# Mobile robot for film rolls

**Who needs it and why**
- Film printers still move finished rolls from the gravure press's winder to the store by hand truck. That ties up an operator and dents rolls.
- We want a driverless floor vehicle that carries one roll on its top, takes it at the winder and hands it over at the store.

**Rolls and hand-over**
- Payload 300 kg; rolls up to 650 mm across and 1,000 mm long.
- Cores are 3 inch card, 92 mm outside. It must also carry bare cores and thin rolls up to 360 mm across, from 700 mm long.
- Winder and store hold the core in chucks 1,025 mm above the floor. The robot must be able to drive out from under a held roll.
- Slit rolls, 200 to 500 mm across, hang on a shaft 945 mm above the floor.
- Rolls can be 45 mm off lengthwise, either way; the robot corrects this.
- Any changeover between roll sizes: one person, no tools.

**Driving**
- 1 m/s empty, 0.5 m/s loaded.
- Floor slopes to 5%, sills to 5 mm.
- At most 1,150 mm wide and 780 mm long in the direction of travel, over everything.
- At most 280 kg empty, for the customers' goods lifts.
- One 8-hour shift per charge.
- Indoors, outside the press's explosion zones. Film builds up static.

**People and safety**
- Shares aisles with people; ISO 3691-4 applies.
- Must not tip if it is stopped dead at travelling speed.
- Can be pushed aside when its battery is flat, and hoisted when empty.
- Top and covers withstand a 200 N push by hand.

**Business**
- 120 robots a year.
- Factory cost at most €35,000 each; tooling at most €20,000 in all.

# The design

Heights are above the floor, in mm. The mass budget is 220 kg empty. The pieces add up to nearer 250, so loads are worked with 250 kg, or 550 kg with a roll.

## Getting under the roll and out again

**1. Two seats and a 200 stroke.** A 650 roll in the chucks has its underside at 700, so its seat must drop below that. A low V-block does: its pads end at 686. But a bare core in it lies at 699 and would need 326 of lift. Under the lift base the jack screws' tubes and the guide rods already end only 14 above the chassis plate; 126 more would run the rods into the wheels' reducers. I add a second, higher seat instead: two narrow saddles outside the V-blocks.

| Seat | Roll | Lift needed |
|---|---|---|
| Saddles | core / 360 | 188 / 45 |
| V-blocks | 360 / 650 | 189 / 41 |
| V-blocks, slit rolls | 200 / 500 | 191 / 37 |

The saddles' pads end at 832, which would catch a thick roll, so the saddles lift off. Four star knobs hold them. Once the robot has lowered, a 360 roll clears the saddles by 13, and a 650 roll clears the V-blocks by 14.

**2. Two screw jacks, not a scissor.** Roll, slide and lift plate weigh about 358 kg, or 3.5 kN. A scissor starting at 10 degrees needs 3.5 / tan 10° = 20 kN from its actuator. Two worm jacks push straight up and lock themselves.
- Drive: a 750 W servo, 2:1 belt, 4:1 worms and screws of 4 lead give 0.5 mm a motor turn. Force is 2π × 2.39 / 0.0005 × 0.15 = 4.5 kN. At 20 mm/s the motor turns at 2,400 rpm.
- With the slide at its end and the roll 45 off on it, one jack carries about 2.5 kN. The jacks are rated at 10 kN, their load cells at 5 kN.
- Four hardened 25 mm rods in 112 long guides with bronze sleeves keep the table upright.

**3. A slide for the lengthwise error.** Wheels that also drive sideways would correct it, but need two more wheel drives; the cost aim speaks for one small slide. It moves 50 each way on two size 20 rails. On a 5% cross slope 330 kg pull with 162 N. The 200 W servo and 16 x 5 ball screw give 0.64 × 2π / 0.005 × 0.87 = 700 N. Each carriage carries 0.8 kN on average, against 17.8 kN rated.

## Keeping the drive wheels on the floor

**4. Two driven wheels, four castors, three rockers.** With six wheels fixed to the frame, a castor on a 5 mm sill could lift a drive wheel. So each drive wheel shares a rocker with a rear castor, and the front castors share a beam. The frame then rests on three pivots, and each drive wheel can move about 10 up or down.
- Push needed with a roll: 270 N for a 5% slope plus about 80 N rolling drag.
- Push available: 1.27 N m × 20 × 0.9 = 23 N m a wheel, or 571 N from both at 80 radius. 1 m/s takes 2,390 rpm of the motor's 3,000.
- All six tyres, the castors' too, are antistatic because of the film.

**5. Pivots sized for a stop downhill.** The front pivot carries about 2.3 kN. Stopping at 1.1 m/s² adds 550 × 1.1 × 0.77 / 0.30 = 1.6 kN, and the slope 0.7 kN. I take 5 kN for every pin. On a 25 pin in two 20 long bronze bushes that is 5 MPa.

## Not tipping over

**6. Speed follows the load cells.** With a 650 roll on the saddles, the worst case, I estimate the loaded centre of mass at 772 high and 173 behind the front castors. On a level floor tipping then takes 103 J. At 0.5 m/s the robot carries 69 J, at 1 m/s 275 J. So the safety relay allows 1 m/s only while both load cells weigh an empty cradle; a broken lead means 0.5 m/s. With the lift raised the limit is 0.15 m/s. Two safety scanners at opposite corners watch all sides, with bumpers round the skirt and a safety edge under the cradle.

## A body without expensive tools

**7. Sheet and plate, with few tools.** At 120 a year, moulds or castings would use up the tooling money. The chassis is an 8 mm plate welded to 60 x 40 tubes. Two folded side frames carry most of the electronics, facing outward behind removable panels. They are S355 because the robot also hangs from them when hoisted. The covers are 1.5 mm steel. The ABS deck needs a vacuum-forming tool, which is cheap; the lamp lenses are bent over a simple form, and the roll pads need cutting dies.

**8. Battery at the rear.** 48 V × 40 Ah = 1,920 Wh; eight hours at 200 W take 1,600. It slides out once the rear shell is off.

## How the pieces are made
- Chassis, rockers, V-blocks, saddles: laser-cut steel and sawn tube, bent where needed, welded and powder-coated. The pivot lugs are reamed in line after welding.
- Lift, slide and cradle plates: laser-cut 6061, then drilled, bored or milled where parts locate.
- Bearing and nut blocks, rail beds: milled 6061.
- Pins and shafts: C45. Pins are hardened and ground.
- Link hood and stop-button well: printed PA12, no tool.
- Roll pads: die-cut NBR sheet.

**Bought:** servos, reducers, wheels, castors, jacks, load cells, guides, rails, ball screw, battery, scanners, drives and controls.

## Cables across the moving joints
- Wheel motors: a free loop each, to a clamp under the chassis plate.
- Lift table: one hanging loop, clamped at both ends.
- Slide: two leads in a rolling U.
- Rear shell: all leads meet in one hub, and a single trunk unplugs.

## Assembly and service
1. Weld, ream and coat the chassis; fit buffers, resistors, lift switches and scanners.
2. Build the lift on a bench, where every screw can be reached. Centre the guides, level the jacks, tension the belt, then stand it on the chassis.
3. Pin the finished rockers under the chassis.
4. Fit floor camera, aprons and charging inlets.
5. Fit side frames and electronics; slide in the battery.
6. Fit skirts, shells, panels and deck.
7. Fit the cradle, tare the load cells, add the saddles, prove the stop circuit.

Two screws and a keeper free each pivot pin; the side ones come out once skirt and apron are off. The belt changes with the table held up by its jacks.

## Check against the brief
- **Payload 300 kg, roll sizes:** the lift has 4.5 kN against 3.5 kN, and the saddles span 616, less than the shortest roll's 700. The payload isn't met until stronger front castors are in, see Castors.
- **Chuck and shaft heights:** met, at most 191 of 200 stroke. The tightest way out is 9 mm, under a 500 slit roll; the shaft's sag and an uneven floor must stay within that, to be tested.
- **45 mm lengthwise:** met, 50; the robot's own docking error must stay within the other 5, to be tested.
- **Changeover:** met without tools by one person, at about 5 kg a saddle, but it stays a manual job.
- **Size:** met, 1,025 x 690 of 1,150 x 780 as drawn and 720 long with the front end moved, or 1,035 x 760 either way with the largest roll centred on it. With slide and roll both off to the left it is 1,130 wide. The data-link hood stands 45 outside the bumper's line, so the bumper doesn't guard it. A safety edge in two halves must go round the hood, each wired in with the bumper at its end, so that the robot can only creep away from whatever it touched; it adds about 10 to the width. How its leads pass through hood and panel is still to be worked out.
- **Mass:** 220 kg budgeted, about 250 summed, 280 allowed. Met as drawn; the longer front end, the stronger castors and the hood's edge must stay within the other 30, to be summed before release.
- **Speed:** met on a level floor, 1 and 0.5 m/s; downhill tipping sets a lower limit, see below.
- **Slope 5%:** met, 350 N of 571 N.
- **Sill 5 mm:** missed at a creep with a full load. The front castors then need about 0.58 × 2.3 = 1.3 kN, which is all that the drive wheels can grip: 0.6 × 0.39 × 5.4 = 1.3 kN. Moved forward, the castors still need 0.58 × 2.3 × 0.30 / 0.33 = 1.2 kN, too close to that grip. So sills are marked on its route, and the controller takes them at 0.3 m/s: the robot then carries 550 × 0.3² / 2 = 25 J, and lifting the front castors takes 2,300 × 0.005 = 12 J. If it has stopped against a sill, it must back off first; to be tested.
- **8 hours:** not shown. The robot sleeps with a tenth of its charge left, so 1,728 Wh allow a mean of 216 W; the 200 W are estimated, and an ageing battery holds less. The mean is to be tested, and the battery sized for it before release.
- **Tipping:** met on a level floor with the estimated centre of mass, 69 J of 103 loaded and 125 of 149 empty; to be tested. But the relay still takes 10 kg more on each load cell for empty, and then it is 135 of 139, too close for an estimate. Missed with a 650 roll on the saddles, front first down a 5% slope: tipping takes only 5,400 × 0.79 × (1 − cos 9.8°) = 62 J there, so it must stay below 0.47 m/s. Empty at 1 m/s there is no margin on that slope either: tipping takes 2,450 × 0.40 × (1 − cos 29.3°) = 125 J, and the robot carries 125. The front castors, and the body's front end with them, must move 30 forward: on that slope tipping then takes 5,400 × 0.80 × (1 − cos 11.9°) = 93 J loaded and about 160 J empty; the case with 10 kg more a cell must be worked out anew. The body grows to 720 long and reaches 30 further in at the winder; the room for it there must be checked.
- **ISO 3691-4:** missed as long as nothing guards the data-link hood, see Size; the rest to be tested and assessed.
- **Pushing when flat:** a held button opens the wheel brakes from a separate small battery; force to be tested.
- **Hoisting:** four eyes, saddles off; about 150 MPa estimated in the frames, to be tested.
- **200 N on covers:** to be tested.
- **Cost and tooling:** not costed; both must be before release, against €35,000 and €20,000. Folded sheet, catalogue drives, one slide motor and few, simple tools serve them.
- **Static:** the castors' tyres are antistatic as well as the drive wheels', so that the charge has more than two ways to the floor; discharge to be tested. Nothing on the robot is made for explosion zones, so its routes must keep out of them.
- **Release:** I haven't yet drawn the longer front end, the stronger castors or the hood's edge, so the model below lacks all three. I won't release it for building until they are in.
- **Castors:** the front ones carry 2.3 kN each in a downhill stop, and about 2.5 with the load raised. They are rated at 250 kg, so there is no reserve, and moving them forward takes off only 9%. Antistatic castors for at least 300 kg must take their place, with no more trail, which would use up part of the 30 gained against tipping; they may build higher or need more room to swivel.

design.py (build123d, millimetres) builds the pieces and their assembly, and ends with product, the parts list, where each made piece names the folder of its shop programs. Its other words: bodies: what moves as one, the first standing still; joins: how the copies of a body hold; joints: a tree, each at 0 in the pose drawn; stops: copies that meet at the end of a range; couples: gears, screws, belts and cables; rolls: how it runs on the floor; cables: drawn only; order: each copy with the way it comes from, and how far; show: about six seconds of the product at work; along: threaded on before the wire is fixed; carries: the load of its use; yearly: how many are made in a year; spec: the ratings, loads, sizes and flows of such a product; drives: what moves each axis; tools: tool points with their payload. Part 1 of 6:

FILE: design.py
"""Roll handling mobile robot: differential base on three rockers, twin screw-jack lift, trim slide and V cradle.

x runs along the roll, the robot travels along y and docks toward +y; the console is on the rear face.
"""
import functools
import math

from build123d import *


# ---------------------------------------------------------------- body
WIDTH, LENGTH, CORNER = 950, 660, 90
SKIN = 1.5
EDGE_BREAK, OPEN_RIM = 0.3, 150  # sheets too large to tumble: the outline, and each opening with a rim this long, is brushed off on both faces before coating
Z_CLEAR, Z_BUMPER, Z_SKIRT, Z_LAMP, Z_SHELL, Z_RIM, Z_DECK = 25, 70, 180, 207, 240, 570, 595
SIDE, END = WIDTH / 2, LENGTH / 2
SIDE_IN, END_IN = SIDE - SKIN, END - SKIN
SEAM_Y, SEAM = 215, 1  # where the side panels meet the shells, and half the gap
COVER_Z, SEAM_SCREW, COVER_SLOT = (300, 530), 11, (9.5, 6)  # cover screws, in slots that take up the scatter of the rolled corners
RIB_HALF, RIB_Z, RIB_W, RIB_H = 300, 250, 52, 25  # stiffens the rear shell and carries its loom hub
DECK_SHEET, DECK_WALL, DECK_EDGE, DECK_DRAFT, DECK_HOLE, LIFTING_HOLE = 4, 3.7, 10, 5, 7, 28
Z_UNDER_DECK = Z_DECK - DECK_WALL
BUMPER_DEPTH, BUMPER_SCREW_Z, BUMPER_SCREW_X, BUMPER_SCREW_Y, BUMPER_LEAD_X = 15, 47, 300, 120, 120
NOTCH_Z, NOTCH_TOP, NOTCH_BOTTOM = 140, 145, 115  # dip in the skirt's flanks: height and half lengths
CONTACT_Z, CONTACT_L, CONTACT_H, CONTACT_T, CONTACT_SCREW = 116, 86, 28, 8, 35
SKIRT_END_SCREW, SKIRT_SIDE_SCREW = (200, 146), (100, 105)  # x or y, and z
REAR_SONAR, SIDE_SONAR, SONAR_D, SONAR_DEPTH = (273, 508), (189, 140), 18, 24
LAMP_LEG, LAMP_T, LAMP_TOP, LAMP_STUD, LAMP_STUD_Z = 60, 3, 264, 14, 252
VENTS, VENT_L, VENT_W, VENT_PITCH, VENT_Z = (2, 8), 110, 6, (130, 16), 415  # left panel
FRONT_STOP_Z, DEPTH_CAMERA_Z, DEPTH_CAMERA_SCREW = 505, 365, 44
WELL_MOUTH, WELL_FLOOR, WELL_DEPTH, WELL_WALL, WELL_STUD = 66, 56, 27, 3, 44  # sinks the front stop button behind the bumper's line
HOOD_Y, HOOD_Z, HOOD_L, HOOD_H, HOOD_OUT, HOOD_WALL = 145, 405, 170, 76, 60, 3
HOOD_VENT, HOOD_VENT_OUT = 16, 13  # round opening in the hood's rear end
HOOD_SCREWS = [(-62, 0), (-13, -26), (-13, 26)]
LINK_Y, LINK_SCREWS, LINK_CABLE = 15, (-37, -11), -24  # data link in its hood

# ---------------------------------------------------------------- console
CONSOLE_HALF, CONSOLE_T, CONSOLE_Z, CONSOLE_BACK, CONSOLE_FLARE = 195, 2, 464, 91, 60
CONSOLE_LIP, CONSOLE_LAP, CONSOLE_SCREW = 28, 62, (120, 446)
CONSOLE_RISE = Z_UNDER_DECK - CONSOLE_Z
CONSOLE_FACE = math.hypot(CONSOLE_BACK, CONSOLE_RISE)
CONSOLE = Plane((0, -END_IN + CONSOLE_BACK / 2, CONSOLE_Z + CONSOLE_RISE / 2), x_dir=(1, 0, 0), z_dir=(0, -CONSOLE_RISE, CONSOLE_BACK))
SHELL_NOTCH, DECK_NOTCH, DECK_NOTCH_Y = (199, 237), (200, 246), -235  # half widths, inner and outer
DISPLAY, DISPLAY_CUT, DISPLAY_SCREWS, DISPLAY_X = (196, 124), (170, 100), (182, 112), 10
STOP_X, BUTTON_X, BUTTON_PITCH = -148, 160, 38
STOP_HOLE, BUTTON_HOLE = 22.3, 19.2  # IEC 60947-5-1 panel hole, and the 19 mm button's

# ---------------------------------------------------------------- chassis
Z_PLATE, PLATE_T, PLATE_GAP = 170, 8, 2
LIGHTENING, LIGHTENING_Y = (380, 100), -145
Z_FLOOR = Z_PLATE + PLATE_T
TUBE_W, TUBE_H, TUBE_WALL, TUBE_R = 40, 60, 3, 6
TUBE_X, TUBE_Y, MID_TUBE_Y = 370, 235, -55
Z_TUBE = Z_FLOOR + TUBE_H
FRAME_X, FRAME_T, FRAME_FLANGE, FRAME_HALF, FRAME_EAR, FRAME_EAR_Z = 350, 3, 40, 300, 34, (272, 556)
FRAME_SCREW_Y, FRAME_WASHER, BEAM_NUT_X, SHELL_SCREW_X = (-160, 0, 160), (32, 4), 120, 368  # the washers back the foot flange up to its bend
LIFTING_Y, LIFTING_BOSS, LIFTING_CHAMFER, LIFTING_THREAD = 231, (36, 24), 3, 20  # hoisting bosses, welded to the side frames' webs under their top flanges
LIFTING_NECK, LIFTING_PLAY, Z_LIFTING = 25, 0.2, Z_DECK + 0.5  # the neck comes up through flange and deck, so that an M8 swivel eye seats on steel
WINDOW_Y, WINDOW_Z, WINDOW, WINDOW_R = 63, (330, 480), (42, 130), 12  # cable windows in the side frames
BEAM_W, BEAM_T, BEAM_DROP, BEAM_TAB, BEAM_SCREW, BEAM_SCREW_DROP = 60, 2, 25, 36, 11, 22
CROSS_BEAMS = [(-195, Z_UNDER_DECK - CONSOLE_T), (-92, Z_UNDER_DECK), (268, Z_UNDER_DECK)]  # under the deck: y and top
SHELL_BEAMS = (300, 435)  # heights of the same beam behind the front shell; the rear stays open for the battery
LEDGE_HALF, LEDGE_W, LEDGE_SCREW = 135, 75, 100  # carries the deck beside the lift opening
BRACKET_Y, BRACKET_T, BRACKET_FOOT, BRACKET_LAP, BRACKET_H, BRACKET_SCREW_Y = 240, 2, 34, 44, 280, 260
BRACKET_Z = sum(COVER_Z) / 2
ANGLE_T, ANGLE_FOOT, ANGLE_HOLE = 3, 34, 22
STAY_FOOT, STAY_DROP, STAY_TIP, STAY_WEB, STAY_EDGE, STAY_HOLES = 60, 134, 24, -20, 12, (22, 48)  # backs the skirt down to the bumper
APRON_HALF, APRON_DROP, APRON_SCREW_Y = 160, 90, 110
SCANNER, SCANNER_BODY, SCANNER_Z, SCANNER_HEAD = (421, 270), 80, (126, 168, 212), 60  # foot, shoulder and top; it scans 188 above the floor
SCANNER_SCREW, SCANNER_SCREW_Z, SCANNER_PLUGS = 9, 140, [(-28, 9), (-28, 28)]
FLOOR_CAMERA_Y, FLOOR_CAMERA_EAR = -45, 42
TYRE_WINDOW_L = 100  # clears the tyre with the rocker's buffer squeezed
CABLE_WINDOWS = [(90, 59, 46, 54), (300, 130, 62, 62)]  # x, y, width and length, on both sides
CLAMP, CLAMP_PITCH, CLAMP_ROWS, CLAMP_SCREW = (16, 44, 25), 9, (8, 17), 17.5  # six-way cable clamp
FLOOR_CLAMP, BASE_CLAMP_X, TABLE_CLAMP_X = (90, 105), -105, (-75, 120)
BATTERY, BATTERY_Y, BATTERY_EAR, BATTERY_EAR_T, BATTERY_SCREW_X, BATTERY_SCREW_Z = (500, 124, 240), -170, 35, 3, 272, (30, 100)
HANDLE, HANDLE_X, HANDLE_Z = (120, 40, 12), 160, 100
TRAY_T, TRAY_GAP, TRAY_H, TRAY_TAB_Z, TRAY_WINDOW = 2, 3, 115, 15, (400, 70)  # the battery slides out over the rear tube
Z_BATTERY = Z_TUBE + TRAY_T

# ---------------------------------------------------------------- running gear
TRACK, WHEEL_D, WHEEL_W, WHEEL_RIM, WHEEL_WEB = 620, 160, 50, 136, 10
# The drive wheels carry 39% of the weight with 300 kg and 48% without, so the brakes don't lock them on a floor with a friction of 0.6.
# It is made for slopes to 5% and sills to 5 mm, taken at 0.3 m/s; with 300 kg it tips at 12.6 degrees, or 10.8 with the load raised.
# It runs at 0.5 m/s with a roll: 69 J then, where tipping takes 103 J. The safety relay allows 1 m/s only while the load cells weigh an empty cradle.
AXLE_Y, AXLE_Z = 35, WHEEL_D / 2
CASTOR_X, CASTOR_Y, CASTOR_H, CASTOR_D, CASTOR_W, CASTOR_TRAIL = 320, 255, 100, 75, 32, 25
CASTOR_PLATE, CASTOR_HOLES = (77, 67, 5), (61.5, 51.5)
PIVOT_Y, PIVOT_Z, PIVOT_X, PIN_D, PIN_PLAY = -70, 112, 290, 25, 0.04
BOSS_D, BOSS_BORE, BOSS_L, BUSH_D, BUSH_L, BUSH_FLANGE, BUSH_COLLAR = 45, 29, 130, 32, 20, 39, 3.5
LUG_T, LUG_W, LUG_R = 12, 70, 28
LUG_IN = BOSS_L / 2 + BUSH_COLLAR + 0.5
LUG_OUT = LUG_IN + LUG_T
PIN_HEAD, KEEPER_T, KEEPER_FLAT, KEEPER_TOP, KEEPER_W, KEEPER_SCREW = 12, 4, 9, 36, 50, (14, 24)
CHEEK_X, CHEEK_T, ROCKER_TOP, CHEEK_R = 263, 15, 33, 55
PAD_T, PAD_W, PAD_OUT, GUSSET_T, GUSSET_L = 10, 80, 42, 8, 76
PAD_IN = CASTOR_X - CHEEK_X - CHEEK_T
BUFFER_D, BUFFER_H, BUFFER_STUD, SIDE_BUFFER_ARM, FRONT_BUFFER_X = 20, 15, 8, 90, 320
WHEEL_TRAVEL = Z_PLATE - BUFFER_H - PIVOT_Z - ROCKER_TOP
REDUCER_RATIO, REDUCER_PILOT, REDUCER_FLANGE, REDUCER_PCD, REDUCER_L = 20, 72, 100, 88, 83
OUTPUT_D, OUTPUT_FACE, OUTPUT_PILOT, OUTPUT_PCD = 56, 25, 30, 44

# Servo flanges to the usual 60 and 80 mm frames
SERVO_200 = dict(square=60, pilot=50, pcd=70, screw=5, flange=8, shaft=14, reach=30, stator=72, brake=30, encoder=28, key=0)
SERVO_400 = dict(SERVO_200, stator=85, brake=35, encoder=25)
SERVO_750 = dict(square=80, pilot=70, pcd=90, screw=5, flange=10, shaft=19, reach=40, stator=105, brake=38, encoder=25, key=6)

# ---------------------------------------------------------------- lift
LIFT_Y, STROKE, OVERTRAVEL = 90, 200, 3
Z_BASE, BASE, BASE_T = 417, (500, 250), 15
Z_UNDER_BASE, SPOT_FACE = Z_BASE - BASE_T, 1
Z_SEAT = Z_UNDER_BASE + SPOT_FACE  # guides and columns bear on seats milled in one set-up
Z_TABLE, TABLE, TABLE_T = 510, (520, 280), 20
Z_TABLE_TOP = Z_TABLE + TABLE_T
COLUMNS, COLUMN_D = (340, 210), 30  # close beside the jacks, so that the base stays flat under the guides
RODS, ROD_D, ROD_SPIGOT, COLLAR_D, COLLAR_T = (430, 170), 25, 5, 38, 8
GUIDE_D, GUIDE_L, GUIDE_FLANGE, GUIDE_FLANGE_T, GUIDE_PCD = 40, 112, 62, 8, 51  # mounts as LMF25L; its two ends stop the lift
GUIDE_PLAY, GUIDE_FLOAT = 0.1, 1  # on its rod, and in the base: each guide is tightened once its rod has centred it
Z_ROD = Z_SEAT - GUIDE_FLANGE_T - STROKE - OVERTRAVEL
ROD_L = Z_TABLE + ROD_SPIGOT - Z_ROD
JACK_X, JACK, JACK_FRONT, JACK_NECK, JACK_SCREWS = 190, (84, 100, 74), 43, 3, [(x, y) for x in (-31, 31) for y in (-46, 32)]
JACK_SCREW_D, JACK_LEAD, JACK_RATIO, JACK_TUBE, JACK_END, JACK_END_L = 20, 4, 4, (33, 225), 12, 20
LOAD_CELL, LOAD_CELL_PCD, LOAD_CELL_RECESS, JACK_NUT_HOLE = (65, 12), 48, (36, 1), 26  # the jack carries the cell's hub, and the cell's rim the lift plate
Z_LOAD_CELL = Z_TABLE - LOAD_CELL[1]
WORM_Y, WORM_Z, WORM_HALF, SHAFT_END = -32, 37, 66, 14
SHAFT_D, SHAFT_SEAT, SHAFT_SHOULDER, SHAFT_NECK, SHAFT_HALF, SHAFT_EDGE = 19, 15, 67, 88, 122, 0.5
COUPLING_D, COUPLING_L, COUPLING_KEY = 32, 42, 10
BLOCK_T, BLOCK_W, BLOCK_TOP, BLOCK_SCREW = 16, 64, 24, 24
BEARINGS = {"6002": (15, 32, 9, 20.4), "6000": (10, 26, 8, 15.1), "7001": (12, 28, 8, 17.1)}  # bore, outside, width, inner ring
BELT_PITCH, BELT_W, BELT_TEETH, SMALL_TEETH, LARGE_TEETH, BELT_BACK, BELT_LAND = 5, 15, 90, 24, 48, 1.17, 0.57  # HTD 5M
BELT_TOOTH = [(0.58, 1.94), (1.07, 1.61), (1.44, 0.97), (1.8, 0)]
PULLEY_X, PULLEY_L, PULLEY_HUB, PULLEY_FACE, PULLEY_FLANGE, PULLEY_KEY_X = 44, 28, 8, 17, 1.5, 30
MOTOR_X, MOTOR_PLATE_T, MOTOR_PLATE_W, MOTOR_FOOT, MOTOR_FOOT_SCREWS, BELT_TAKE_UP = 5, 6, 100, 62, [(x, y) for x in (-22, -44) for y in (-32, 32)], 6
TENSIONER, TENSIONER_L, TENSIONER_HOLE = (-12, 13), 65, 7.5  # pushes the motor down its slots
LOOP_X, LOOP_Y, LOOP_Z, LOOP_WINDOW = (50, -65), 72, 240, (50, 36)  # hanging loom: its moving and its fixed leg, its lowest point, and its way through the plates
SHROUD_Z, SHROUD_SCREW_X, SHROUD_SCREW_Y, DECK_GAP = (385, 613), 130, 45, 5
SHROUD_STEP, SHROUD_END_Z = (220, 235), 587  # its ends are cut down: at full trim a finger's 25 mm stay to the slide plate and the cradle's edge
TRIM_SWITCH, LIFT_SWITCH, SWITCH_SCREW, SWITCH_GAP, SWITCH_SETTING = (18, 36, 18), (8, 40, 8), 5.25, 1, 3
SWITCH_Z = (Z_ROD - OVERTRAVEL / 2, Z_ROD - COLLAR_T + STROKE + OVERTRAVEL / 2)  # the collar's edge passes the middle of each face halfway from the stroke's end to the stop
SWITCH_FOOT_SCREWS = [(21, -10), (21, 10)]

# ---------------------------------------------------------------- trim slide
TRIM, RAIL_Y, RAIL_L, RAIL_PITCH, RAIL_HOLES, CARRIAGE_X = 50, 110, 460, 60, 8, 130
RAIL_W, RAIL_H, RAIL_SINK, CARRIAGE, CARRIAGE_HOLES = 20, 17.5, 8.5, (77.5, 44, 30), (36, 32)  # size 20 profile rail
BED_W, BED_H, BED_SHOULDER, BED_SCREW_X = 30, 52, 3, (-180, -60, 60, 180)  # leaves 29 mm between cradle plate and deck
Z_RAIL = Z_TABLE_TOP + BED_H
Z_SLIDE, SLIDE, SLIDE_T = Z_RAIL + CARRIAGE[2], (410, 270), 12
SCREW_H, SCREW_D, SCREW_LEAD, SCREW_X, SCREW_THREAD = 34, 16, 5, -30, 176
Z_SCREW = Z_TABLE_TOP + SCREW_H
JOURNAL_L, LOCK_L, DRIVE_END, TAIL_L = 36, 14, 15, 11
NUT_X, NUT_D, NUT_PCD, NUT_BLOCK_L, NUT_BLOCK_DROP, NUT_SCREW_Y = 38, 28, 38, 40, 31, 36
TRIM_BLOCK_W, TRIM_BLOCK_TOP, THRUST_T, TAIL_T, TRIM_FOOT_Y, TRIM_BUFFER_Y = 96, 28, 19, 16, 24, 36
RETAINER, RETAINER_T, RETAINER_SCREWS, RETAINER_NIP = 48, 3, (36, 36), 0.2  # the outer rings stand so far proud, and are clamped
SPACER_D, SPACER_BORE, SPACER_EDGE = 17, 12.1, 0.3
TRIM_MOTOR_X, TRIM_PLATE_T, TRIM_PLATE_W, TRIM_PLATE_FOOT = -116, 12, 100, 34
TRIM_COUPLING = (30, 32, -70)  # diameter, length, and x of its inner end
TRIM_DOWEL_L, DOWEL_REAMED, DOWEL_DRILLED, DOWEL_SLOT = 16, 9, 11.5, 6.5
BED_DOWEL_X, BLOCK_DOWEL_Y, PLATE_DOWEL_Y = 210, 38, 44  # beds, bearing blocks and motor plate each stand on two pins of the lift plate, with a hole and a slot
LEAD_CLAMP, LEAD_CLAMP_AT, LEAD_PITCH, LEAD_CLAMP_SCREW = (16, 30, 15), (-60, -69), 8, 11  # one on the lift plate, one above it under the slide plate
LEAD_LOOP_X = -145  # between them the cradle's two leads lie in a U, 67 high, that rolls; at either end of the trim 17 of each leg are still straight

# ---------------------------------------------------------------- cradle
# Winder and store take a roll by its core; either seat bears 300 kg, which is 650 x 1000 of BOPP. The saddles lift off without tools, and the load cells tell whether they are on.
# At a chuck 1025 high, the saddles serve cores and rolls to 360 across, from 620 long; with them off, the V-blocks serve rolls from 360 to 650.
# Slit rolls from 200 to 500 across go into the V-blocks on their shaft, at 945 high, also with the saddles off.
Z_CRADLE, CRADLE, CRADLE_T = Z_SLIDE + SLIDE_T, (640, 390), 10
Z_ARMS = Z_CRADLE + CRADLE_T
CRADLE_SCREWS, DOWEL_D, ROLL_SENSOR_D, ROLL_SENSOR_L, ROLL_SENSOR_UP = (380, 120), 5, 18, 30, 11  # the sensor looks at the roll's axis
EDGE_W, EDGE_H, EDGE_LEAD = 15, 10, (12, 45)  # safety edge under the cradle's rim, and the way for its lead
ARM_T, ROLL_PAD_T, ROLL_PAD_GAP, ROLL_PAD_R = 4, 6, 6, 5
VEE = dict(x=109, width=130, length=370, valley=12, slope=12, pad=156, bend=16)
SADDLE = dict(x=283, width=50, length=275, valley=100, slope=20, pad=124, bend=6)
VEE_FOOT_Y, VEE_FOOT, VEE_SCREW_X, WELD_CHAMFER = 115, (50, 10), 38, 3
VEE_HOLE, VEE_POCKET = 10, (17, 5)  # the pins locate a V-block, and its screws float
RISER_Y, RISER_D, RISER_H, SADDLE_FOOT = 80, 40, 38, (220, 12)
SOLE, SOLE_T, SOLE_HOLE, PEG_HOLE = (50, 364), 10, 10, 17.5  # the heads of a saddle's two screws drop into the cradle plate and locate it
KNOB_Y, KNOB_BUSH_D = 165, 12  # two star knobs clamp each sole down, in steel thread bushes
Z_SADDLE = Z_ARMS + SOLE_T + RISER_H
ROLL_D, ROLL_L, ROLL_X, CORE_D, CORE_WALL = 280, 750, 25, 76.2, 8  # 3 inch film core
LARGEST_ROLL_D, PAYLOAD = 650, 300
Z_ROLL, Z_LARGEST_ROLL = (Z_SADDLE + SADDLE["valley"] + (ROLL_PAD_T + d / 2) / math.cos(math.radians(SADDLE["slope"])) for d in (ROLL_D, LARGEST_ROLL_D))

# ---------------------------------------------------------------- electrics: y and z on the side frames
HEAT_PLATE, HEAT_PLATE_AT, HEAT_PLATE_SCREWS, DRIVE_GRID = (240, 300, 6), (-80, 405), (220, 282), (114, 140)
BOARD, BOARD_HOLES, BOARD_T, STANDOFF_L = (100, 70), (90, 60), 1.6, 12
SOCKETS = [(15 * i, 26 * j) for j in (-1, 1) for i in range(-2, 3)]  # places of the boards' connectors
BRAKE_BOARD_AT, SIGNAL_BOARD_AT = (145, 425), {-1: (-250, 420), 1: (145, 425)}  # the left signal board faces inward
DIN_AT, DIN_L, DIN_SCREW, DIN_CLAMP, DIN_CLAMP_Y = [(142, 310), (-13, 330)], 102, 44, (6, 44, 20), (48, 39)  # EN 60715 rails 35 x 7.5
UNITS = {  # case, holes in its ears, plugs on its face (columns, rows and their pitches), and where it sits
    "drive": dict(size=(100, 96, 35), ears=[(0, -54), (0, 54)], plugs=(3, 3, 32, 30)),
    "isolator": dict(size=(80, 70, 80), ears=[(x, y) for x in (-47, 47) for y in (-24, 24)], side=-1, at=[(150, 515)]),
    "contactor": dict(size=(54, 44, 58), ears=[(0, -29), (0, 29)], plugs=(3, 2, 19, 22), side=-1, at=[(115, 338), (175, 338)]),
    "fuse": dict(size=(76, 28, 30), ears=[(-45, 0), (45, 0)], plugs=(2, 1, 48, 0), side=-1, at=[(145, 275)]),
    "controller": dict(size=(190, 120, 55), ears=[(x, y) for x in (-102, 102) for y in (-45, 45)], plugs=(6, 2, 30, 70), side=1, at=[(-85, 480)]),
    "converter": dict(size=(100, 100, 38), ears=[(x, y) for x in (-57, 57) for y in (-35, 35)], plugs=(4, 2, 24, 64), side=1, at=[(-130, 330)]),
    "router": dict(size=(80, 56, 28), ears=[(-47, 0), (47, 0)], plugs=(4, 2, 20, 28), side=1, at=[(145, 505)]),
    "junction": dict(size=(72, 32, 16), ears=[(-42, 0), (42, 0)], plugs=(5, 2, 13, 16)),
    "safety relay": dict(size=(90, 96, 60), plugs=(4, 5, 22, 18), rail=0, along=[0]),
    "breaker": dict(size=(36, 80, 60), plugs=(1, 2, 0, 56), rail=1, along=[-18]),
    "charge relay": dict(size=(18, 80, 60), plugs=(1, 3, 0, 28), rail=1, along=[9, 27]),
    "loom hub": dict(size=(124, 44, 20), ears=[(-69, 0), (69, 0)], plugs=(6, 2, 20, 22)),
    "brake resistor": dict(size=(40, 100, 20), ears=[(0, -57), (0, 57)], plugs=(1, 1, 0, 0), floor=(-322, -145)),
    "precharge resistor": dict(size=(28, 50, 16), ears=[(0, -31), (0, 31)], plugs=(1, 2, 0, 30), floor=(-280, -118)),
    "release battery": dict(size=(70, 100, 56), ears=[(0, -57), (0, 57)], plugs=(1, 2, 0, 50), floor=(305, -145)),
}
EAR_T, PLUG, DIN_H = 2, (12, 12, 6), 7.5
ISOLATOR_COLLAR, ISOLATOR_DISH, ISOLATOR_GRIP, ISOLATOR_HOLE = 70, 12, (12, 54, 26), 74  # worked through the left panel, inside the bumper's line
BUSBAR = (36, 18, 12)  # bridges the upper terminals of both charge relays
JUNCTION_AT = (210, -60)  # sensor junction box, on the lift plate
SHELL_HUB_X, BODY_HUB_AT = -180, (-298, 400)  # the rear shell's leads meet in one hub, and leave again from another inside the right frame
ANTENNA, ANTENNA_X = (20, 100, 2), 432  # under the plastic deck, above the steel rim

# ---------------------------------------------------------------- threads and screws
PITCH = {3: 0.5, 4: 0.7, 5: 0.8, 6: 1, 8: 1.25, 10: 1.5, 12: 1.75}
CLEAR = {3: 3.4, 4: 4.5, 5: 5.5, 6: 6.6, 8: 9, 10: 11}
CAP_HEAD = {3: 5.5, 4: 7, 5: 8.5, 6: 10, 8: 13, 10: 16}
COUNTERBORE = {5: 10, 6: 11, 8: 15}
HEX_KEY = {3: 2.5, 4: 3, 5: 4, 6: 5, 8: 6, 10: 8}
CLINCH = {4: (5.4, 7.9), 5: (6.4, 8.7)}  # shank and body
STANDOFF_D, LEAD_IN = 4.2, 0.5
RIVET_NUT_D, RIVET_NUT_L, RIVET_NUT_THREAD = 11, 13, 8  # M8, as set

X, Y, Z = Vector(1, 0, 0), Vector(0, 1, 0), Vector(0, 0, 1)
SIDES = (-1, 1)
UP = (Align.CENTER, Align.CENTER, Align.MIN)
DOWN = (Align.CENTER, Align.CENTER, Align.MAX)
CUT = Mode.SUBTRACT


# ================================================================ features
def at(point, way=Z, along=None):
    """A place whose z points along way."""
    return Location(Plane(tuple(point), x_dir=along, z_dir=way))


def grid(size, z=0, x=0, y=0):
    """The four corners of a rectangular hole pattern."""
    return [(x + i * size[0] / 2, y + j * size[1] / 2, z) for i in SIDES for j in SIDES]


def ring(pcd, count, z=0, start=0, x=0, y=0):
    """The holes of a bolt circle."""
    turns = [math.radians(start + 360 * k / count) for k in range(count)]
    return [(x + pcd / 2 * math.cos(t), y + pcd / 2 * math.sin(t), z) for t in turns]


def drill(points, way, d, depth):
    """Holes that enter at the points; way is the direction out of the face."""
    with Locations(*[at(p, way) for p in points]):
        Cylinder(d / 2, depth, align=DOWN, mode=CUT)


def tap(points, way, d, depth):
    """Blind threads, drilled three pitches deeper."""
    drill(points, way, d, depth)
    drill(points, way, d - PITCH[d], depth + 3 * PITCH[d])


def countersink(points, way, d, top):
    """A 90 degree cone from the diameter top at the face down to the hole d."""
    with Locations(*[at(p, way) for p in points]):
        Cone(d / 2, top / 2, (top - d) / 2, align=DOWN, mode=CUT)


def bore(points, way, d, depth):
    """Fitting bores with a lead-in."""
    drill(points, way, d, depth)
    countersink(points, way, d, d + 2 * LEAD_IN)


def counterbore(points, way, d, depth):
    """Clearance holes with the cap screw's head sunk 0.5 below the face."""
    drill(points, way, CLEAR[d], depth)
    drill(points, way, COUNTERBORE[d], d + 0.5)


def cover_slots(points, way):
    """Level slots through a cover's skin."""
    for point in points:
        with BuildSketch(Plane(tuple(point), x_dir=Y if abs(way.X) else X, z_dir=way)) as slot:
            SlotOverall(*COVER_SLOT)
        extrude(slot.sketch, amount=SKIN, dir=-way, mode=CUT)


def break_edges(sheet, t, size=EDGE_BREAK, where=lambda edge: True):
    """Bevels a sheet's outline and its large openings on both faces; size 0 leaves them square, as cut."""
    cut = [face for face in sheet.faces() if face.area < t * face.outer_wire().length / 2 and any(abs(edge.length - t) < 0.001 for edge in face.edges())]
    edges = [edge for face in sheet.faces() if face not in cut for edge in face.edges()]
    rims = Wire.combine([edge for edge in edges if edges.count(edge) == 1])
    if size:
        chamfer([edge for rim in rims if rim.length > OPEN_RIM for edge in rim.edges() if where(edge)], size)


def dowel_holes(points, way):
    """Blind and reamed, for half a pin's length and some room."""
    bore(points, way, DOWEL_D, DOWEL_REAMED)
    drill(points, way, DOWEL_D - 0.2, DOWEL_DRILLED)


def dowel_seats(point, way):
    """A hole at the point locates the piece. A slot, opposite it across x = 0, keeps it from turning and takes up the scatter of the pins' distance."""
    dowel_holes([point], way)
    face = Plane((-point[0], *point[1:]), x_dir=X, z_dir=way)
    for grow, depth, taper in ((0, DOWEL_REAMED, 0), (2 * LEAD_IN, LEAD_IN, 45)):
        with BuildSketch(face) as slot:
            SlotOverall(DOWEL_SLOT + grow, DOWEL_D + grow)
        extrude(slot.sketch, amount=-depth, taper=taper, mode=CUT)


def disc(d, z0, z1, x=0, y=0, mode=Mode.ADD):
    with Locations((x, y, z0)):
        Cylinder(d / 2, z1 - z0, align=UP, mode=mode)


def block(size, x=0, y=0, z=0, mode=Mode.ADD):
    with Locations((x, y, z)):
        Box(*size, align=UP, mode=mode)


def rounded(points, radii):
    """An outline with a radius at each corner; 0 leaves it sharp."""
    face = Face(Wire.make_polygon([(*p, 0) for p in points]))
    for point, radius in zip(points, radii):
        if radius:
            face = face.fillet_2d(radius, [face.vertices().sort_by_distance((*point, 0))[0]])
    return face if face.normal_at().Z > 0 else -face


def folded(points, t, r):
    """The section of a bent sheet: one face runs through the points, the metal lies to their left; r is the inside radius."""
    p = [Vector(*q) for q in points]
    left = [Z.cross((b - a).normalized()) for a, b in zip(p, p[1:])]
    mitres = [left[0], *[(a + b) / (1 + a.dot(b)) for a, b in zip(left, left[1:])], left[-1]]
    other = [q + m * t for q, m in zip(p, mitres)]
    turns_left = [a.cross(b).Z > 0 for a, b in zip(left, left[1:])]
    near, far = ([0, *[r + t * (turn == outside) for turn in turns_left], 0] for outside in (True, False))
    return rounded([(q.X, q.Y) for q in p + other[::-1]], near + far[::-1])


def wrap(half_width, half_length, start, t, r):
    """The plan of a sheet that runs round the +y end of a body, from y = start on both sides."""
    return folded([(half_width, start), (half_width, half_length), (-half_width, half_length), (-half_width, start)], t, r)


def keyseat(width, length, radius, z):
    """A DIN 6885 A keyseat on the +x side of a shaft along z."""
    with BuildSketch(Plane.YZ.offset(radius - width * 0.6)) as seat:
        with Locations((0, z)):
            SlotOverall(length, width, rotation=90)
    extrude(seat.sketch, amount=width, mode=CUT)


def keyway(width, radius, z0, z1):
    """The matching keyway in a hub."""
    block((radius + width * 0.4 + 0.2, width + 0.04, z1 - z0), x=(radius + width * 0.4 + 0.2) / 2, z=z0, mode=CUT)


# ================================================================ hole patterns that two pieces share
SCANNERS = [(s * SCANNER[0], s * SCANNER[1]) for s in SIDES]
SCANNER_PLACES = [at((*p, SCANNER_Z[0]), along=(X + Y) * s) for s, p in zip(SIDES, SCANNERS)]  # each looks out over its corner
SCANNER_BACKS = [p * Pos(-SCANNER_BODY / 2, 0, Z_PLATE - SCANNER_Z[0]) for p in SCANNER_PLACES]
BUFFERS = [(s * (CHEEK_X + CHEEK_T / 2), PIVOT_Y + k * SIDE_BUFFER_ARM) for s in SIDES for k in SIDES] + [(s * FRONT_BUFFER_X, CASTOR_Y) for s in SIDES]
BATTERY_SCREWS = [(s * BATTERY_SCREW_X, -BATTERY[1] / 2, z) for s in SIDES for z in BATTERY_SCREW_Z]
FLOOR_UNIT_SCREWS = [(unit["floor"][0] + x, unit["floor"][1] + y) for unit in UNITS.values() if "floor" in unit for x, y in unit["ears"]]
SHELL_HUB_Y = END_IN - RIB_W + UNITS["loom hub"]["size"][1] / 2 + 3
SCANNER_FOOT_SCREWS = [tuple((back * Pos(-ANGLE_HOLE, k * SCANNER_SCREW)).position)[:2] for back in SCANNER_BACKS for k in SIDES]
APRON_SCREWS = [(s * (SIDE_IN - ANGLE_HOLE), k * APRON_SCREW_Y) for s in SIDES for k in SIDES]
STAY_SCREWS = [(s * SKIRT_END_SCREW[0], e * (END_IN - back)) for s in SIDES for e in SIDES for back in STAY_HOLES]
FLOOR_CAMERA_SCREWS = [(s * FLOOR_CAMERA_EAR, FLOOR_CAMERA_Y) for s in SIDES]
SWITCH_POST = (RODS[0] / 2 + LIFT_SWITCH[2] / 2, LIFT_Y + RODS[1] / 2 - COLLAR_D / 2 - SWITCH_GAP - LIFT_SWITCH[1] / 2)
SWITCH_POST_SCREWS = [(SWITCH_POST[0] + x, SWITCH_POST[1] + y) for x, y in SWITCH_FOOT_SCREWS]
LIFTING_POINTS = [(s * (FRAME_X + LIFTING_BOSS[0] / 2), k * LIFTING_Y) for s in SIDES for k in SIDES]  # M8 swivel eyes take the place of these deck screws to hoist the empty robot, saddles off, on four legs within 30 degrees of plumb
DECK_SCREWS = [(s * BEAM_NUT_X, y) for y, _ in CROSS_BEAMS for s in SIDES]
GUIDE_SCREWS = [p[:2] for x, y, _ in grid(RODS) for p in ring(GUIDE_PCD, 4, start=45, x=x, y=y)]
JACK_FEET = [(s * JACK_X + x, y) for s in SIDES for x, y in JACK_SCREWS]
JACK_HEADS = [p[:2] for s in SIDES for p in ring(LOAD_CELL_PCD, 4, start=45, x=s * JACK_X)]
BLOCK_FEET = [(s * (SHAFT_SHOULDER + BLOCK_T / 2), WORM_Y + k * BLOCK_SCREW) for s in SIDES for k in SIDES]
MOTOR_FEET = [(x, WORM_Y + y) for x, y in MOTOR_FOOT_SCREWS]
BED_FEET = [(x, s * RAIL_Y) for s in SIDES for x in BED_SCREW_X]
RAIL_SCREW_X = [(k - (RAIL_HOLES - 1) / 2) * RAIL_PITCH for k in range(RAIL_HOLES)]
TAIL_X = SCREW_X + SCREW_THREAD
TRIM_FEET = [(x, s * y) for x, y in ((SCREW_X - THRUST_T / 2, TRIM_FOOT_Y), (TAIL_X + TAIL_T / 2, TRIM_FOOT_Y), (TRIM_MOTOR_X + TRIM_PLATE_T / 2, TRIM_PLATE_FOOT)) for s in SIDES]
TRIM_DOWELS = [(x, s * y) for x, y in ((SCREW_X - THRUST_T / 2, BLOCK_DOWEL_Y), (TAIL_X + TAIL_T / 2, BLOCK_DOWEL_Y), (TRIM_MOTOR_X + TRIM_PLATE_T / 2, PLATE_DOWEL_Y), (-BED_DOWEL_X, RAIL_Y), (BED_DOWEL_X, RAIL_Y)) for s in SIDES]
NUT_MIDDLE = NUT_X + NUT_BLOCK_L / 2
TRIM_SWITCHES = [(NUT_MIDDLE + s * (TRIM + OVERTRAVEL / 2 + NUT_BLOCK_L / 2), -TRIM_BLOCK_W / 2 - SWITCH_GAP - TRIM_SWITCH[1] / 2) for s in SIDES]
CARRIAGE_SCREWS = [p[:2] for x, y, _ in grid((2 * CARRIAGE_X, 2 * RAIL_Y)) for p in grid(CARRIAGE_HOLES, x=x, y=y)]
VEE_FEET = [(s * VEE["x"], k * VEE_FOOT_Y) for s in SIDES for k in SIDES]
VEE_SCREWS = [(x + k * VEE_SCREW_X, y) for x, y in VEE_FEET for k in SIDES]
RISERS = [(s * SADDLE["x"], k * RISER_Y) for s in SIDES for k in SIDES]
KNOBS = [(s * SADDLE["x"], k * KNOB_Y) for s in SIDES for k in SIDES]
LEAD_CLAMP_SCREWS = [(LEAD_CLAMP_AT[0], LEAD_CLAMP_AT[1] + k * LEAD_CLAMP_SCREW) for k in SIDES]
CRADLE_DOWELS = [(s * CRADLE_SCREWS[0] / 2, 0) for s in SIDES]
DRIVE_SCREWS = [(x + u, y + v) for x, y, _ in grid(DRIVE_GRID) for u, v in UNITS["drive"]["ears"]]
SMALL_R, LARGE_R = (n * BELT_PITCH / (2 * math.pi) for n in (SMALL_TEETH, LARGE_TEETH))
BELT_FREE = BELT_PITCH * BELT_TEETH - math.pi * (SMALL_R + LARGE_R)
BELT_CENTRES = (BELT_FREE + math.sqrt(BELT_FREE**2 - 8 * (LARGE_R - SMALL_R) ** 2)) / 4
BELT_LEAN = math.asin((SMALL_R - LARGE_R) / BELT_CENTRES)
Z_SHAFT = Z_BASE + WORM_Z
Z_MOTOR = Z_SHAFT - BELT_CENTRES
BODY_HUB_STUDS = [(BODY_HUB_AT[0], BODY_HUB_AT[1] + u) for u, _ in UNITS["loom hub"]["ears"]]


def level(points, z, x=0, y=0):
    """Points of a plan, shifted and set at a height."""
    return [(p[0] + x, p[1] + y, z) for p in points]


def frame_holes(side):
    """The y and z of the clinch nuts in a side frame's web, by size, and of its standoffs."""
    ears = [(y + side * u, z + v) for unit in UNITS.values() if unit.get("side") == side for y, z in unit["at"] for u, v in unit["ears"]]
    rail = [(y + k * DIN_SCREW, z) for y, z in DIN_AT for k in SIDES] * (side > 0)
    plate = [p[:2] for p in grid(HEAT_PLATE_SCREWS, 0, *HEAT_PLATE_AT)] * (side < 0)
    brackets = [(k * BRACKET_SCREW_Y, z) for k in SIDES for z in COVER_Z]
    boards = [SIGNAL_BOARD_AT[side]] + [BRAKE_BOARD_AT] * (side < 0)
    return {4: ears + rail, 5: plate + brackets}, [p[:2] for y, z in boards for p in grid(BOARD_HOLES, 0, y, z)]


# ================================================================ chassis
def make_chassis_plate():
    with BuildPart() as plate:
        with BuildSketch():
            RectangleRounded(2 * (SIDE_IN - PLATE_GAP), 2 * (END_IN - PLATE_GAP), CORNER - SKIN - PLATE_GAP)
            with Locations(*SCANNERS):
                Circle(SCANNER_HEAD / 2 + 2, mode=CUT)
            with Locations(*grid(RODS, y=LIFT_Y)):  # the rod collars come down to just above these
                Circle(COLLAR_D / 2 + 2, mode=CUT)
            with Locations((0, AXLE_Y)), GridLocations(TRACK, 0, 2, 1):  # the tyres rise into these
                RectangleRounded(WHEEL_W + 8, TYRE_WINDOW_L, 8, mode=CUT)
            for x, y, w, l in CABLE_WINDOWS:
                with Locations((-x, y), (x, y)):
                    RectangleRounded(w, l, WINDOW_R, mode=CUT)
            with Locations((0, LIGHTENING_Y)):
                RectangleRounded(*LIGHTENING, 20, mode=CUT)
        extrude(amount=PLATE_T)
        drill(grid(COLUMNS, y=LIFT_Y), -Z, CLEAR[10], PLATE_T)
        drill(level(FLOOR_UNIT_SCREWS, 0), -Z, 4, PLATE_T)
        drill(level(BUFFERS + SCANNER_FOOT_SCREWS + APRON_SCREWS + STAY_SCREWS + SWITCH_POST_SCREWS, 0), -Z, 6, PLATE_T)
        drill(level(FLOOR_CAMERA_SCREWS, 0), -Z, 5, PLATE_T)
        drill([(s * FLOOR_CLAMP[0] + k * CLAMP_SCREW, FLOOR_CLAMP[1], 0) for s in SIDES for k in SIDES], -Z, 4, PLATE_T)
        break_edges(plate.part, PLATE_T)
    return plate.part


def tube(length):
    """Rectangular hollow section along x, standing on z = 0."""
    with BuildPart() as bar:
        with BuildSketch(Plane.YZ):
            with Locations((0, TUBE_H / 2)):
                RectangleRounded(TUBE_W, TUBE_H, TUBE_R)
                RectangleRounded(TUBE_W - 2 * TUBE_WALL, TUBE_H - 2 * TUBE_WALL, TUBE_R - TUBE_WALL, mode=CUT)
        extrude(amount=length / 2, both=True)
    return bar.part


def make_cross_tube():
    return tube(2 * TUBE_X + TUBE_W)


def make_side_tube():
    with BuildPart() as bar:
        add(tube(2 * TUBE_Y - TUBE_W))
        bore([(y, 0, TUBE_H) for y in FRAME_SCREW_Y], Z, RIVET_NUT_D, TUBE_WALL)
    return bar.part


def make_mid_tube():
    with BuildPart() as bar:
        add(tube(2 * TUBE_X - TUBE_W))
        drill([(0, 0, TUBE_H)], Z, 6.6, TUBE_WALL)  # weld vent
    return bar.part


def make_lug():
    top = Z_PLATE - PIVOT_Z
    with BuildPart() as lug:
        with BuildSketch():
            add(rounded([(-LUG_W / 2, top), (-LUG_W / 2, -LUG_R), (LUG_W / 2, -LUG_R), (LUG_W / 2, top)], [0, LUG_R, LUG_R, 0]))
        extrude(amount=LUG_T)
        bore([(0, 0, LUG_T)], Z, PIN_D, LUG_T)
        drill([(k * KEEPER_SCREW[0], KEEPER_SCREW[1], LUG_T) for k in SIDES], Z, 6, LUG_T)
    return lug.part


def side_frame(side):
    """A tray that opens outward, with its web's outer face on x = 0."""
    back, t = -FRAME_T, FRAME_T
    nuts, standoffs = frame_holes(side)
    with BuildPart() as frame:
        with BuildSketch(Plane.XZ):
            add(folded([(FRAME_FLANGE, Z_UNDER_DECK), (back, Z_UNDER_DECK), (back, Z_TUBE), (FRAME_FLANGE, Z_TUBE)], t, t))
        extrude(amount=FRAME_HALF, both=True)
        with BuildSketch(Plane.XY.offset(FRAME_EAR_Z[0])):
            add(folded([(FRAME_EAR, END_IN), (back, END_IN), (back, -END_IN), (FRAME_EAR, -END_IN)], t, t))
        extrude(amount=FRAME_EAR_Z[1] - FRAME_EAR_Z[0])
        with BuildSketch(Plane.YZ):
            with Locations(*[(side * WINDOW_Y, z) for z in WINDOW_Z]):
                RectangleRounded(*WINDOW, WINDOW_R)
        extrude(amount=back, mode=CUT)
        flange_x = TUBE_X - FRAME_X
        drill([(flange_x, y, Z_TUBE) for y in FRAME_SCREW_Y], -Z, CLEAR[8], t)
        drill([(flange_x, y, Z_UNDER_DECK) for y in FRAME_SCREW_Y], Z, 15, t)  # driver's way to the foot screws
        drill([(LIFTING_BOSS[0] / 2, k * LIFTING_Y, Z_UNDER_DECK) for k in SIDES], Z, LIFTING_NECK, t)
        for end in SIDES:
            drill([(SHELL_SCREW_X - FRAME_X, end * END_IN, z) for z in COVER_Z], Y * end, CLINCH[5][0], t)
        beams = [(y + k * BEAM_SCREW, top - BEAM_SCREW_DROP) for y, top in CROSS_BEAMS for k in SIDES]
        beams += [(END_IN - BEAM_SCREW_DROP, z + k * BEAM_SCREW) for z in SHELL_BEAMS for k in SIDES]
        ledge = [(LIFT_Y + k * LEDGE_SCREW, Z_UNDER_DECK - BEAM_SCREW_DROP) for k in SIDES]
        tips = [(HEAT_PLATE_AT[0] + y, HEAT_PLATE_AT[1] + z) for y, z in DRIVE_SCREWS] * (side < 0)  # room for the drive screws' tips
        for d, points in ((CLEAR[5], beams + ledge + tips), (CLINCH[4][0], nuts[4]), (CLINCH[5][0], nuts[5]), (STANDOFF_D, standoffs)):
            drill([(0, side * y, z) for y, z in points], X, d, t)
        if side > 0:
            drill([(0, y, z) for y, z in BODY_HUB_STUDS], X, 4, t)
    return frame.part


def make_left_frame():
    return side_frame(-1)


def make_right_frame():
    return side_frame(1)


def make_lifting_boss():
    """Its shoulder bears under a side frame's top flange on z = 0; the chamfer clears the bend."""
    top = Z_LIFTING - Z_UNDER_DECK + FRAME_T
    with BuildPart() as boss:
        disc(LIFTING_BOSS[0], -LIFTING_BOSS[1], 0)
        chamfer(boss.edges().sort_by(Axis.Z)[-1], LIFTING_CHAMFER)
        disc(LIFTING_NECK - LIFTING_PLAY, 0, top)
        rims = boss.edges().filter_by(GeomType.CIRCLE).sort_by(Axis.Z)
        chamfer([rims[0], rims[-1]], LEAD_IN)
        tap([(0, 0, top)], Z, 8, LIFTING_THREAD)
    return boss.part


def make_cross_beam():
    half, t = FRAME_X - FRAME_T, BEAM_T
    with BuildPart() as beam:
        with BuildSketch(Plane.YZ):
            add(folded([(BEAM_W / 2, -BEAM_DROP), (BEAM_W / 2, 0), (-BEAM_W / 2, 0), (-BEAM_W / 2, -BEAM_DROP)], t, t))
        extrude(amount=half - 12, both=True)
        with BuildSketch(Plane.XZ):
            add(folded([(half, -BEAM_TAB), (half, 0), (-half, 0), (-half, -BEAM_TAB)], t, t))
        extrude(amount=BEAM_W / 2 - 4 * t, both=True)
        drill([(k * BEAM_NUT_X, 0, 0) for k in SIDES], Z, CLINCH[5][0], t)
        for end in SIDES:
            drill([(end * half, k * BEAM_SCREW, -BEAM_SCREW_DROP) for k in SIDES], X * end, CLINCH[5][0], t)
    return beam.part


def make_shell_bracket():
    reach, t = SIDE_IN - FRAME_X, BRACKET_T
    with BuildPart() as bracket:
        with BuildSketch():
            add(folded([(reach - t, -BRACKET_LAP), (reach - t, -t), (0, -t), (0, BRACKET_FOOT)][::-1], t, t))
        extrude(amount=BRACKET_H / 2, both=True)
        drill([(0, BRACKET_SCREW_Y - BRACKET_Y, z - BRACKET_Z) for z in COVER_Z], -X, CLEAR[5], t)
        drill([(reach, SEAM_Y + k * SEAM_SCREW - BRACKET_Y, z - BRACKET_Z) for k in SIDES for z in COVER_Z], X, CLINCH[5][0], t)
    return bracket.part


def hanger(half, drop, foot_holes):
    """An angle that hangs under the chassis plate: its foot points to -x, its leg's outer face lies on x = 0."""
    with BuildPart() as angle:
        with BuildSketch(Plane.XZ):
            add(folded([(0, -drop), (0, 0), (-ANGLE_FOOT, 0)], ANGLE_T, ANGLE_T))
        extrude(amount=half, both=True)
        drill([(-ANGLE_HOLE, k * foot_holes, 0) for k in SIDES], Z, CLEAR[6], ANGLE_T)
    return angle.part


def make_deck_ledge():
    """Its leg lies against a side frame on x = 0, its top under the deck on z = 0."""
    with BuildPart() as ledge:
        with BuildSketch(Plane.XZ):
            add(folded([(0, -BEAM_TAB), (0, 0), (-LEDGE_W, 0)], ANGLE_T, ANGLE_T))
        extrude(amount=LEDGE_HALF, both=True)
        drill([(0, k * LEDGE_SCREW, -BEAM_SCREW_DROP) for k in SIDES], X, CLINCH[5][0], ANGLE_T)
    return ledge.part

def make_skirt_stay():
    """A web with two flanges: one under the chassis plate on z = 0, one behind the skirt on x = 0."""
    t, relief = ANGLE_T, 2 * ANGLE_T + 2
    with BuildPart() as stay:
        with BuildSketch(Plane.XZ.offset(-STAY_WEB)):
            add(rounded([(-relief, -relief), (-STAY_FOOT, -relief), (-STAY_FOOT, -STAY_TIP), (-STAY_TIP, -STAY_DROP), (-relief, -STAY_DROP)], [0, 0, 10, 10, 0]))
        extrude(amount=-t)
        with BuildSketch(Plane.YZ.offset(-STAY_FOOT)):
            add(folded([(STAY_EDGE, 0), (STAY_WEB, 0), (STAY_WEB, -relief)], t, t))
        extrude(amount=STAY_FOOT - relief)
        with BuildSketch(Plane.XY.offset(-STAY_DROP)):
            add(folded([(-relief, STAY_WEB), (0, STAY_WEB), (0, STAY_EDGE)], t, t))
        extrude(amount=STAY_DROP - relief)
        drill([(-back, 0, 0) for back in STAY_HOLES], Z, CLEAR[6], t)
        drill([(0, 0, SKIRT_END_SCREW[1] - Z_PLATE)], X, CLINCH[5][0], t)
    return stay.part


def make_apron(edge=EDGE_BREAK):
    with BuildPart() as apron:
        add(hanger(APRON_HALF, APRON_DROP, APRON_SCREW_Y))
        with BuildSketch(Plane.YZ):
            with Locations((0, CONTACT_Z - Z_PLATE)):
                RectangleRounded(50, 18, 3)  # the terminals pass here
        extrude(amount=-ANGLE_T, mode=CUT)
        drill([(0, k * CONTACT_SCREW, CONTACT_Z - Z_PLATE) for k in SIDES], X, CLEAR[4], ANGLE_T)
        drill([(0, k * SKIRT_SIDE_SCREW[0], SKIRT_SIDE_SCREW[1] - Z_PLATE) for k in SIDES], X, CLINCH[5][0], ANGLE_T)
        break_edges(apron.part, ANGLE_T, edge)
    return apron.part


def make_scanner_bracket():
    with BuildPart() as bracket:
        add(hanger(SCANNER_SCREW + 9, Z_PLATE - SCANNER_Z[0], SCANNER_SCREW))
        with BuildSketch(Plane.YZ):  # slots to level the scan plane
            with Locations(*[(k * SCANNER_SCREW, SCANNER_SCREW_Z - Z_PLATE) for k in SIDES]):
                SlotOverall(CLEAR[4] + 2, CLEAR[4], rotation=90)
        extrude(amount=-ANGLE_T, mode=CUT)
    return bracket.part


def make_battery_tray():
    """The battery stands on z = 0; two walls guide it, and its ears are screwed to their tabs."""
    half, t, relief = BATTERY[0] / 2 + TRAY_GAP, TRAY_T, 4 * TRAY_T
    tab, front = BATTERY_EAR_T - BATTERY[1] / 2, BATTERY[1] / 2
    rear_end, front_end = -TUBE_Y - TUBE_W / 2 + TUBE_R - BATTERY_Y, MID_TUBE_Y + TUBE_W / 4 - BATTERY_Y
    with BuildPart() as tray:
        block((2 * (half - relief), front_end - rear_end, t), y=(front_end + rear_end) / 2, z=-t)
        with BuildSketch(Plane.XZ.offset(-front)):
            add(folded([(half, TRAY_H), (half, 0), (-half, 0), (-half, TRAY_H)], t, t))
        extrude(amount=front - tab - relief)
        with BuildSketch(Plane.XY.offset(TRAY_TAB_Z)):
            add(folded([(half, front), (half, tab), (BATTERY[0] / 2 + BATTERY_EAR, tab)], t, t))
            mirror(about=Plane.YZ)
        extrude(amount=TRAY_H - TRAY_TAB_Z)
        with BuildSketch():
            RectangleRounded(*TRAY_WINDOW, 20)
        extrude(amount=-t, mode=CUT)
        drill([(x, tab, z) for x, _, z in BATTERY_SCREWS], -Y, CLINCH[5][0], t)
    return tray.part


# ================================================================ rockers
def make_rocker_cheek():
    """Drawn about the pivot, with the wheel toward +x."""
    axle, tail, sole = (AXLE_Y - PIVOT_Y, AXLE_Z - PIVOT_Z), -CASTOR_Y - PIVOT_Y - PAD_W / 2 - 6, CASTOR_H - PIVOT_Z
    nose, belly = axle[0] + CHEEK_R, axle[1] - CHEEK_R
    with BuildPart() as cheek:
        with BuildSketch():
            add(rounded([(tail, sole), (-65, sole), (axle[0] - 20, belly), (nose, belly), (nose, ROCKER_TOP), (tail, ROCKER_TOP)], [4, 40, 50, 50, 40, 10]))
            Circle(BOSS_D / 2 + 0.15, mode=CUT)
        extrude(amount=CHEEK_T)
        break_edges(cheek.part, CHEEK_T)
        bore([(*axle, CHEEK_T)], Z, REDUCER_PILOT, CHEEK_T)
        countersink([(*axle, 0)], -Z, REDUCER_PILOT, REDUCER_PILOT + 2 * LEAD_IN)
        drill(ring(REDUCER_PCD, 6, CHEEK_T, 0, *axle), Z, 5, CHEEK_T)
    return cheek.part


def make_front_beam():
    half, sole = CASTOR_X + PAD_OUT - 8, CASTOR_H + PAD_T - PIVOT_Z
    side = [(40, -40), (CASTOR_X - PAD_IN - 15, sole), (half, sole), (half, ROCKER_TOP)]
    with BuildPart() as beam:
        with BuildSketch():
            add(rounded(side + [(-x, y) for x, y in side[::-1]], [60, 40, 0, 15, 15, 0, 40, 60]))
            Circle(BOSS_D / 2 + 0.15, mode=CUT)
        extrude(amount=CHEEK_T)
        break_edges(beam.part, CHEEK_T)
    return beam.part


def make_pivot_boss():
    with BuildPart() as boss:
        Cylinder(BOSS_D / 2, BOSS_L)
        chamfer(boss.edges().filter_by(GeomType.CIRCLE), 1)
        for end in SIDES:
            bore([(0, 0, end * BOSS_L / 2)], Z * end, BUSH_D, BUSH_L)
        Cylinder(BOSS_BORE / 2, BOSS_L, mode=CUT)
    return boss.part


def make_castor_pad():
    with BuildPart() as pad:
        with BuildSketch():
            add(rounded([(-PAD_IN, -PAD_W / 2), (PAD_OUT, -PAD_W / 2), (PAD_OUT, PAD_W / 2), (-PAD_IN, PAD_W / 2)], [0, 8, 8, 0]))
        extrude(amount=PAD_T)
        drill(grid(CASTOR_HOLES, PAD_T), Z, 8, PAD_T)
    return pad.part


def make_gusset():
    high = PIVOT_Z + ROCKER_TOP - CASTOR_H - PAD_T - 6
    with BuildPart() as gusset:
        with BuildSketch():
            Polygon((8, 0), (GUSSET_L, 0), (GUSSET_L, 8), (15, high), (0, high), (0, 8), align=None)
        extrude(amount=GUSSET_T)
    return gusset.part


def make_pivot_pin():
    with BuildPart() as pin:
        disc(PIN_D - PIN_PLAY, -LUG_OUT, LUG_OUT + PIN_HEAD)
        chamfer(pin.edges().filter_by(GeomType.CIRCLE), 1)
        block((PIN_D, PIN_D, KEEPER_T + 0.2), y=KEEPER_FLAT + PIN_D / 2, z=LUG_OUT - 0.1, mode=CUT)  # the keeper's slot
    return pin.part


def make_keeper():
    with BuildPart() as keeper:
        with BuildSketch():
            with Locations((0, (KEEPER_FLAT + 0.2 + KEEPER_TOP) / 2)):
                RectangleRounded(KEEPER_W, KEEPER_TOP - KEEPER_FLAT - 0.2, 3)
        extrude(amount=KEEPER_T)
        drill([(k * KEEPER_SCREW[0], KEEPER_SCREW[1], 0) for k in SIDES], -Z, CLEAR[6], KEEPER_T)
    return keeper.part
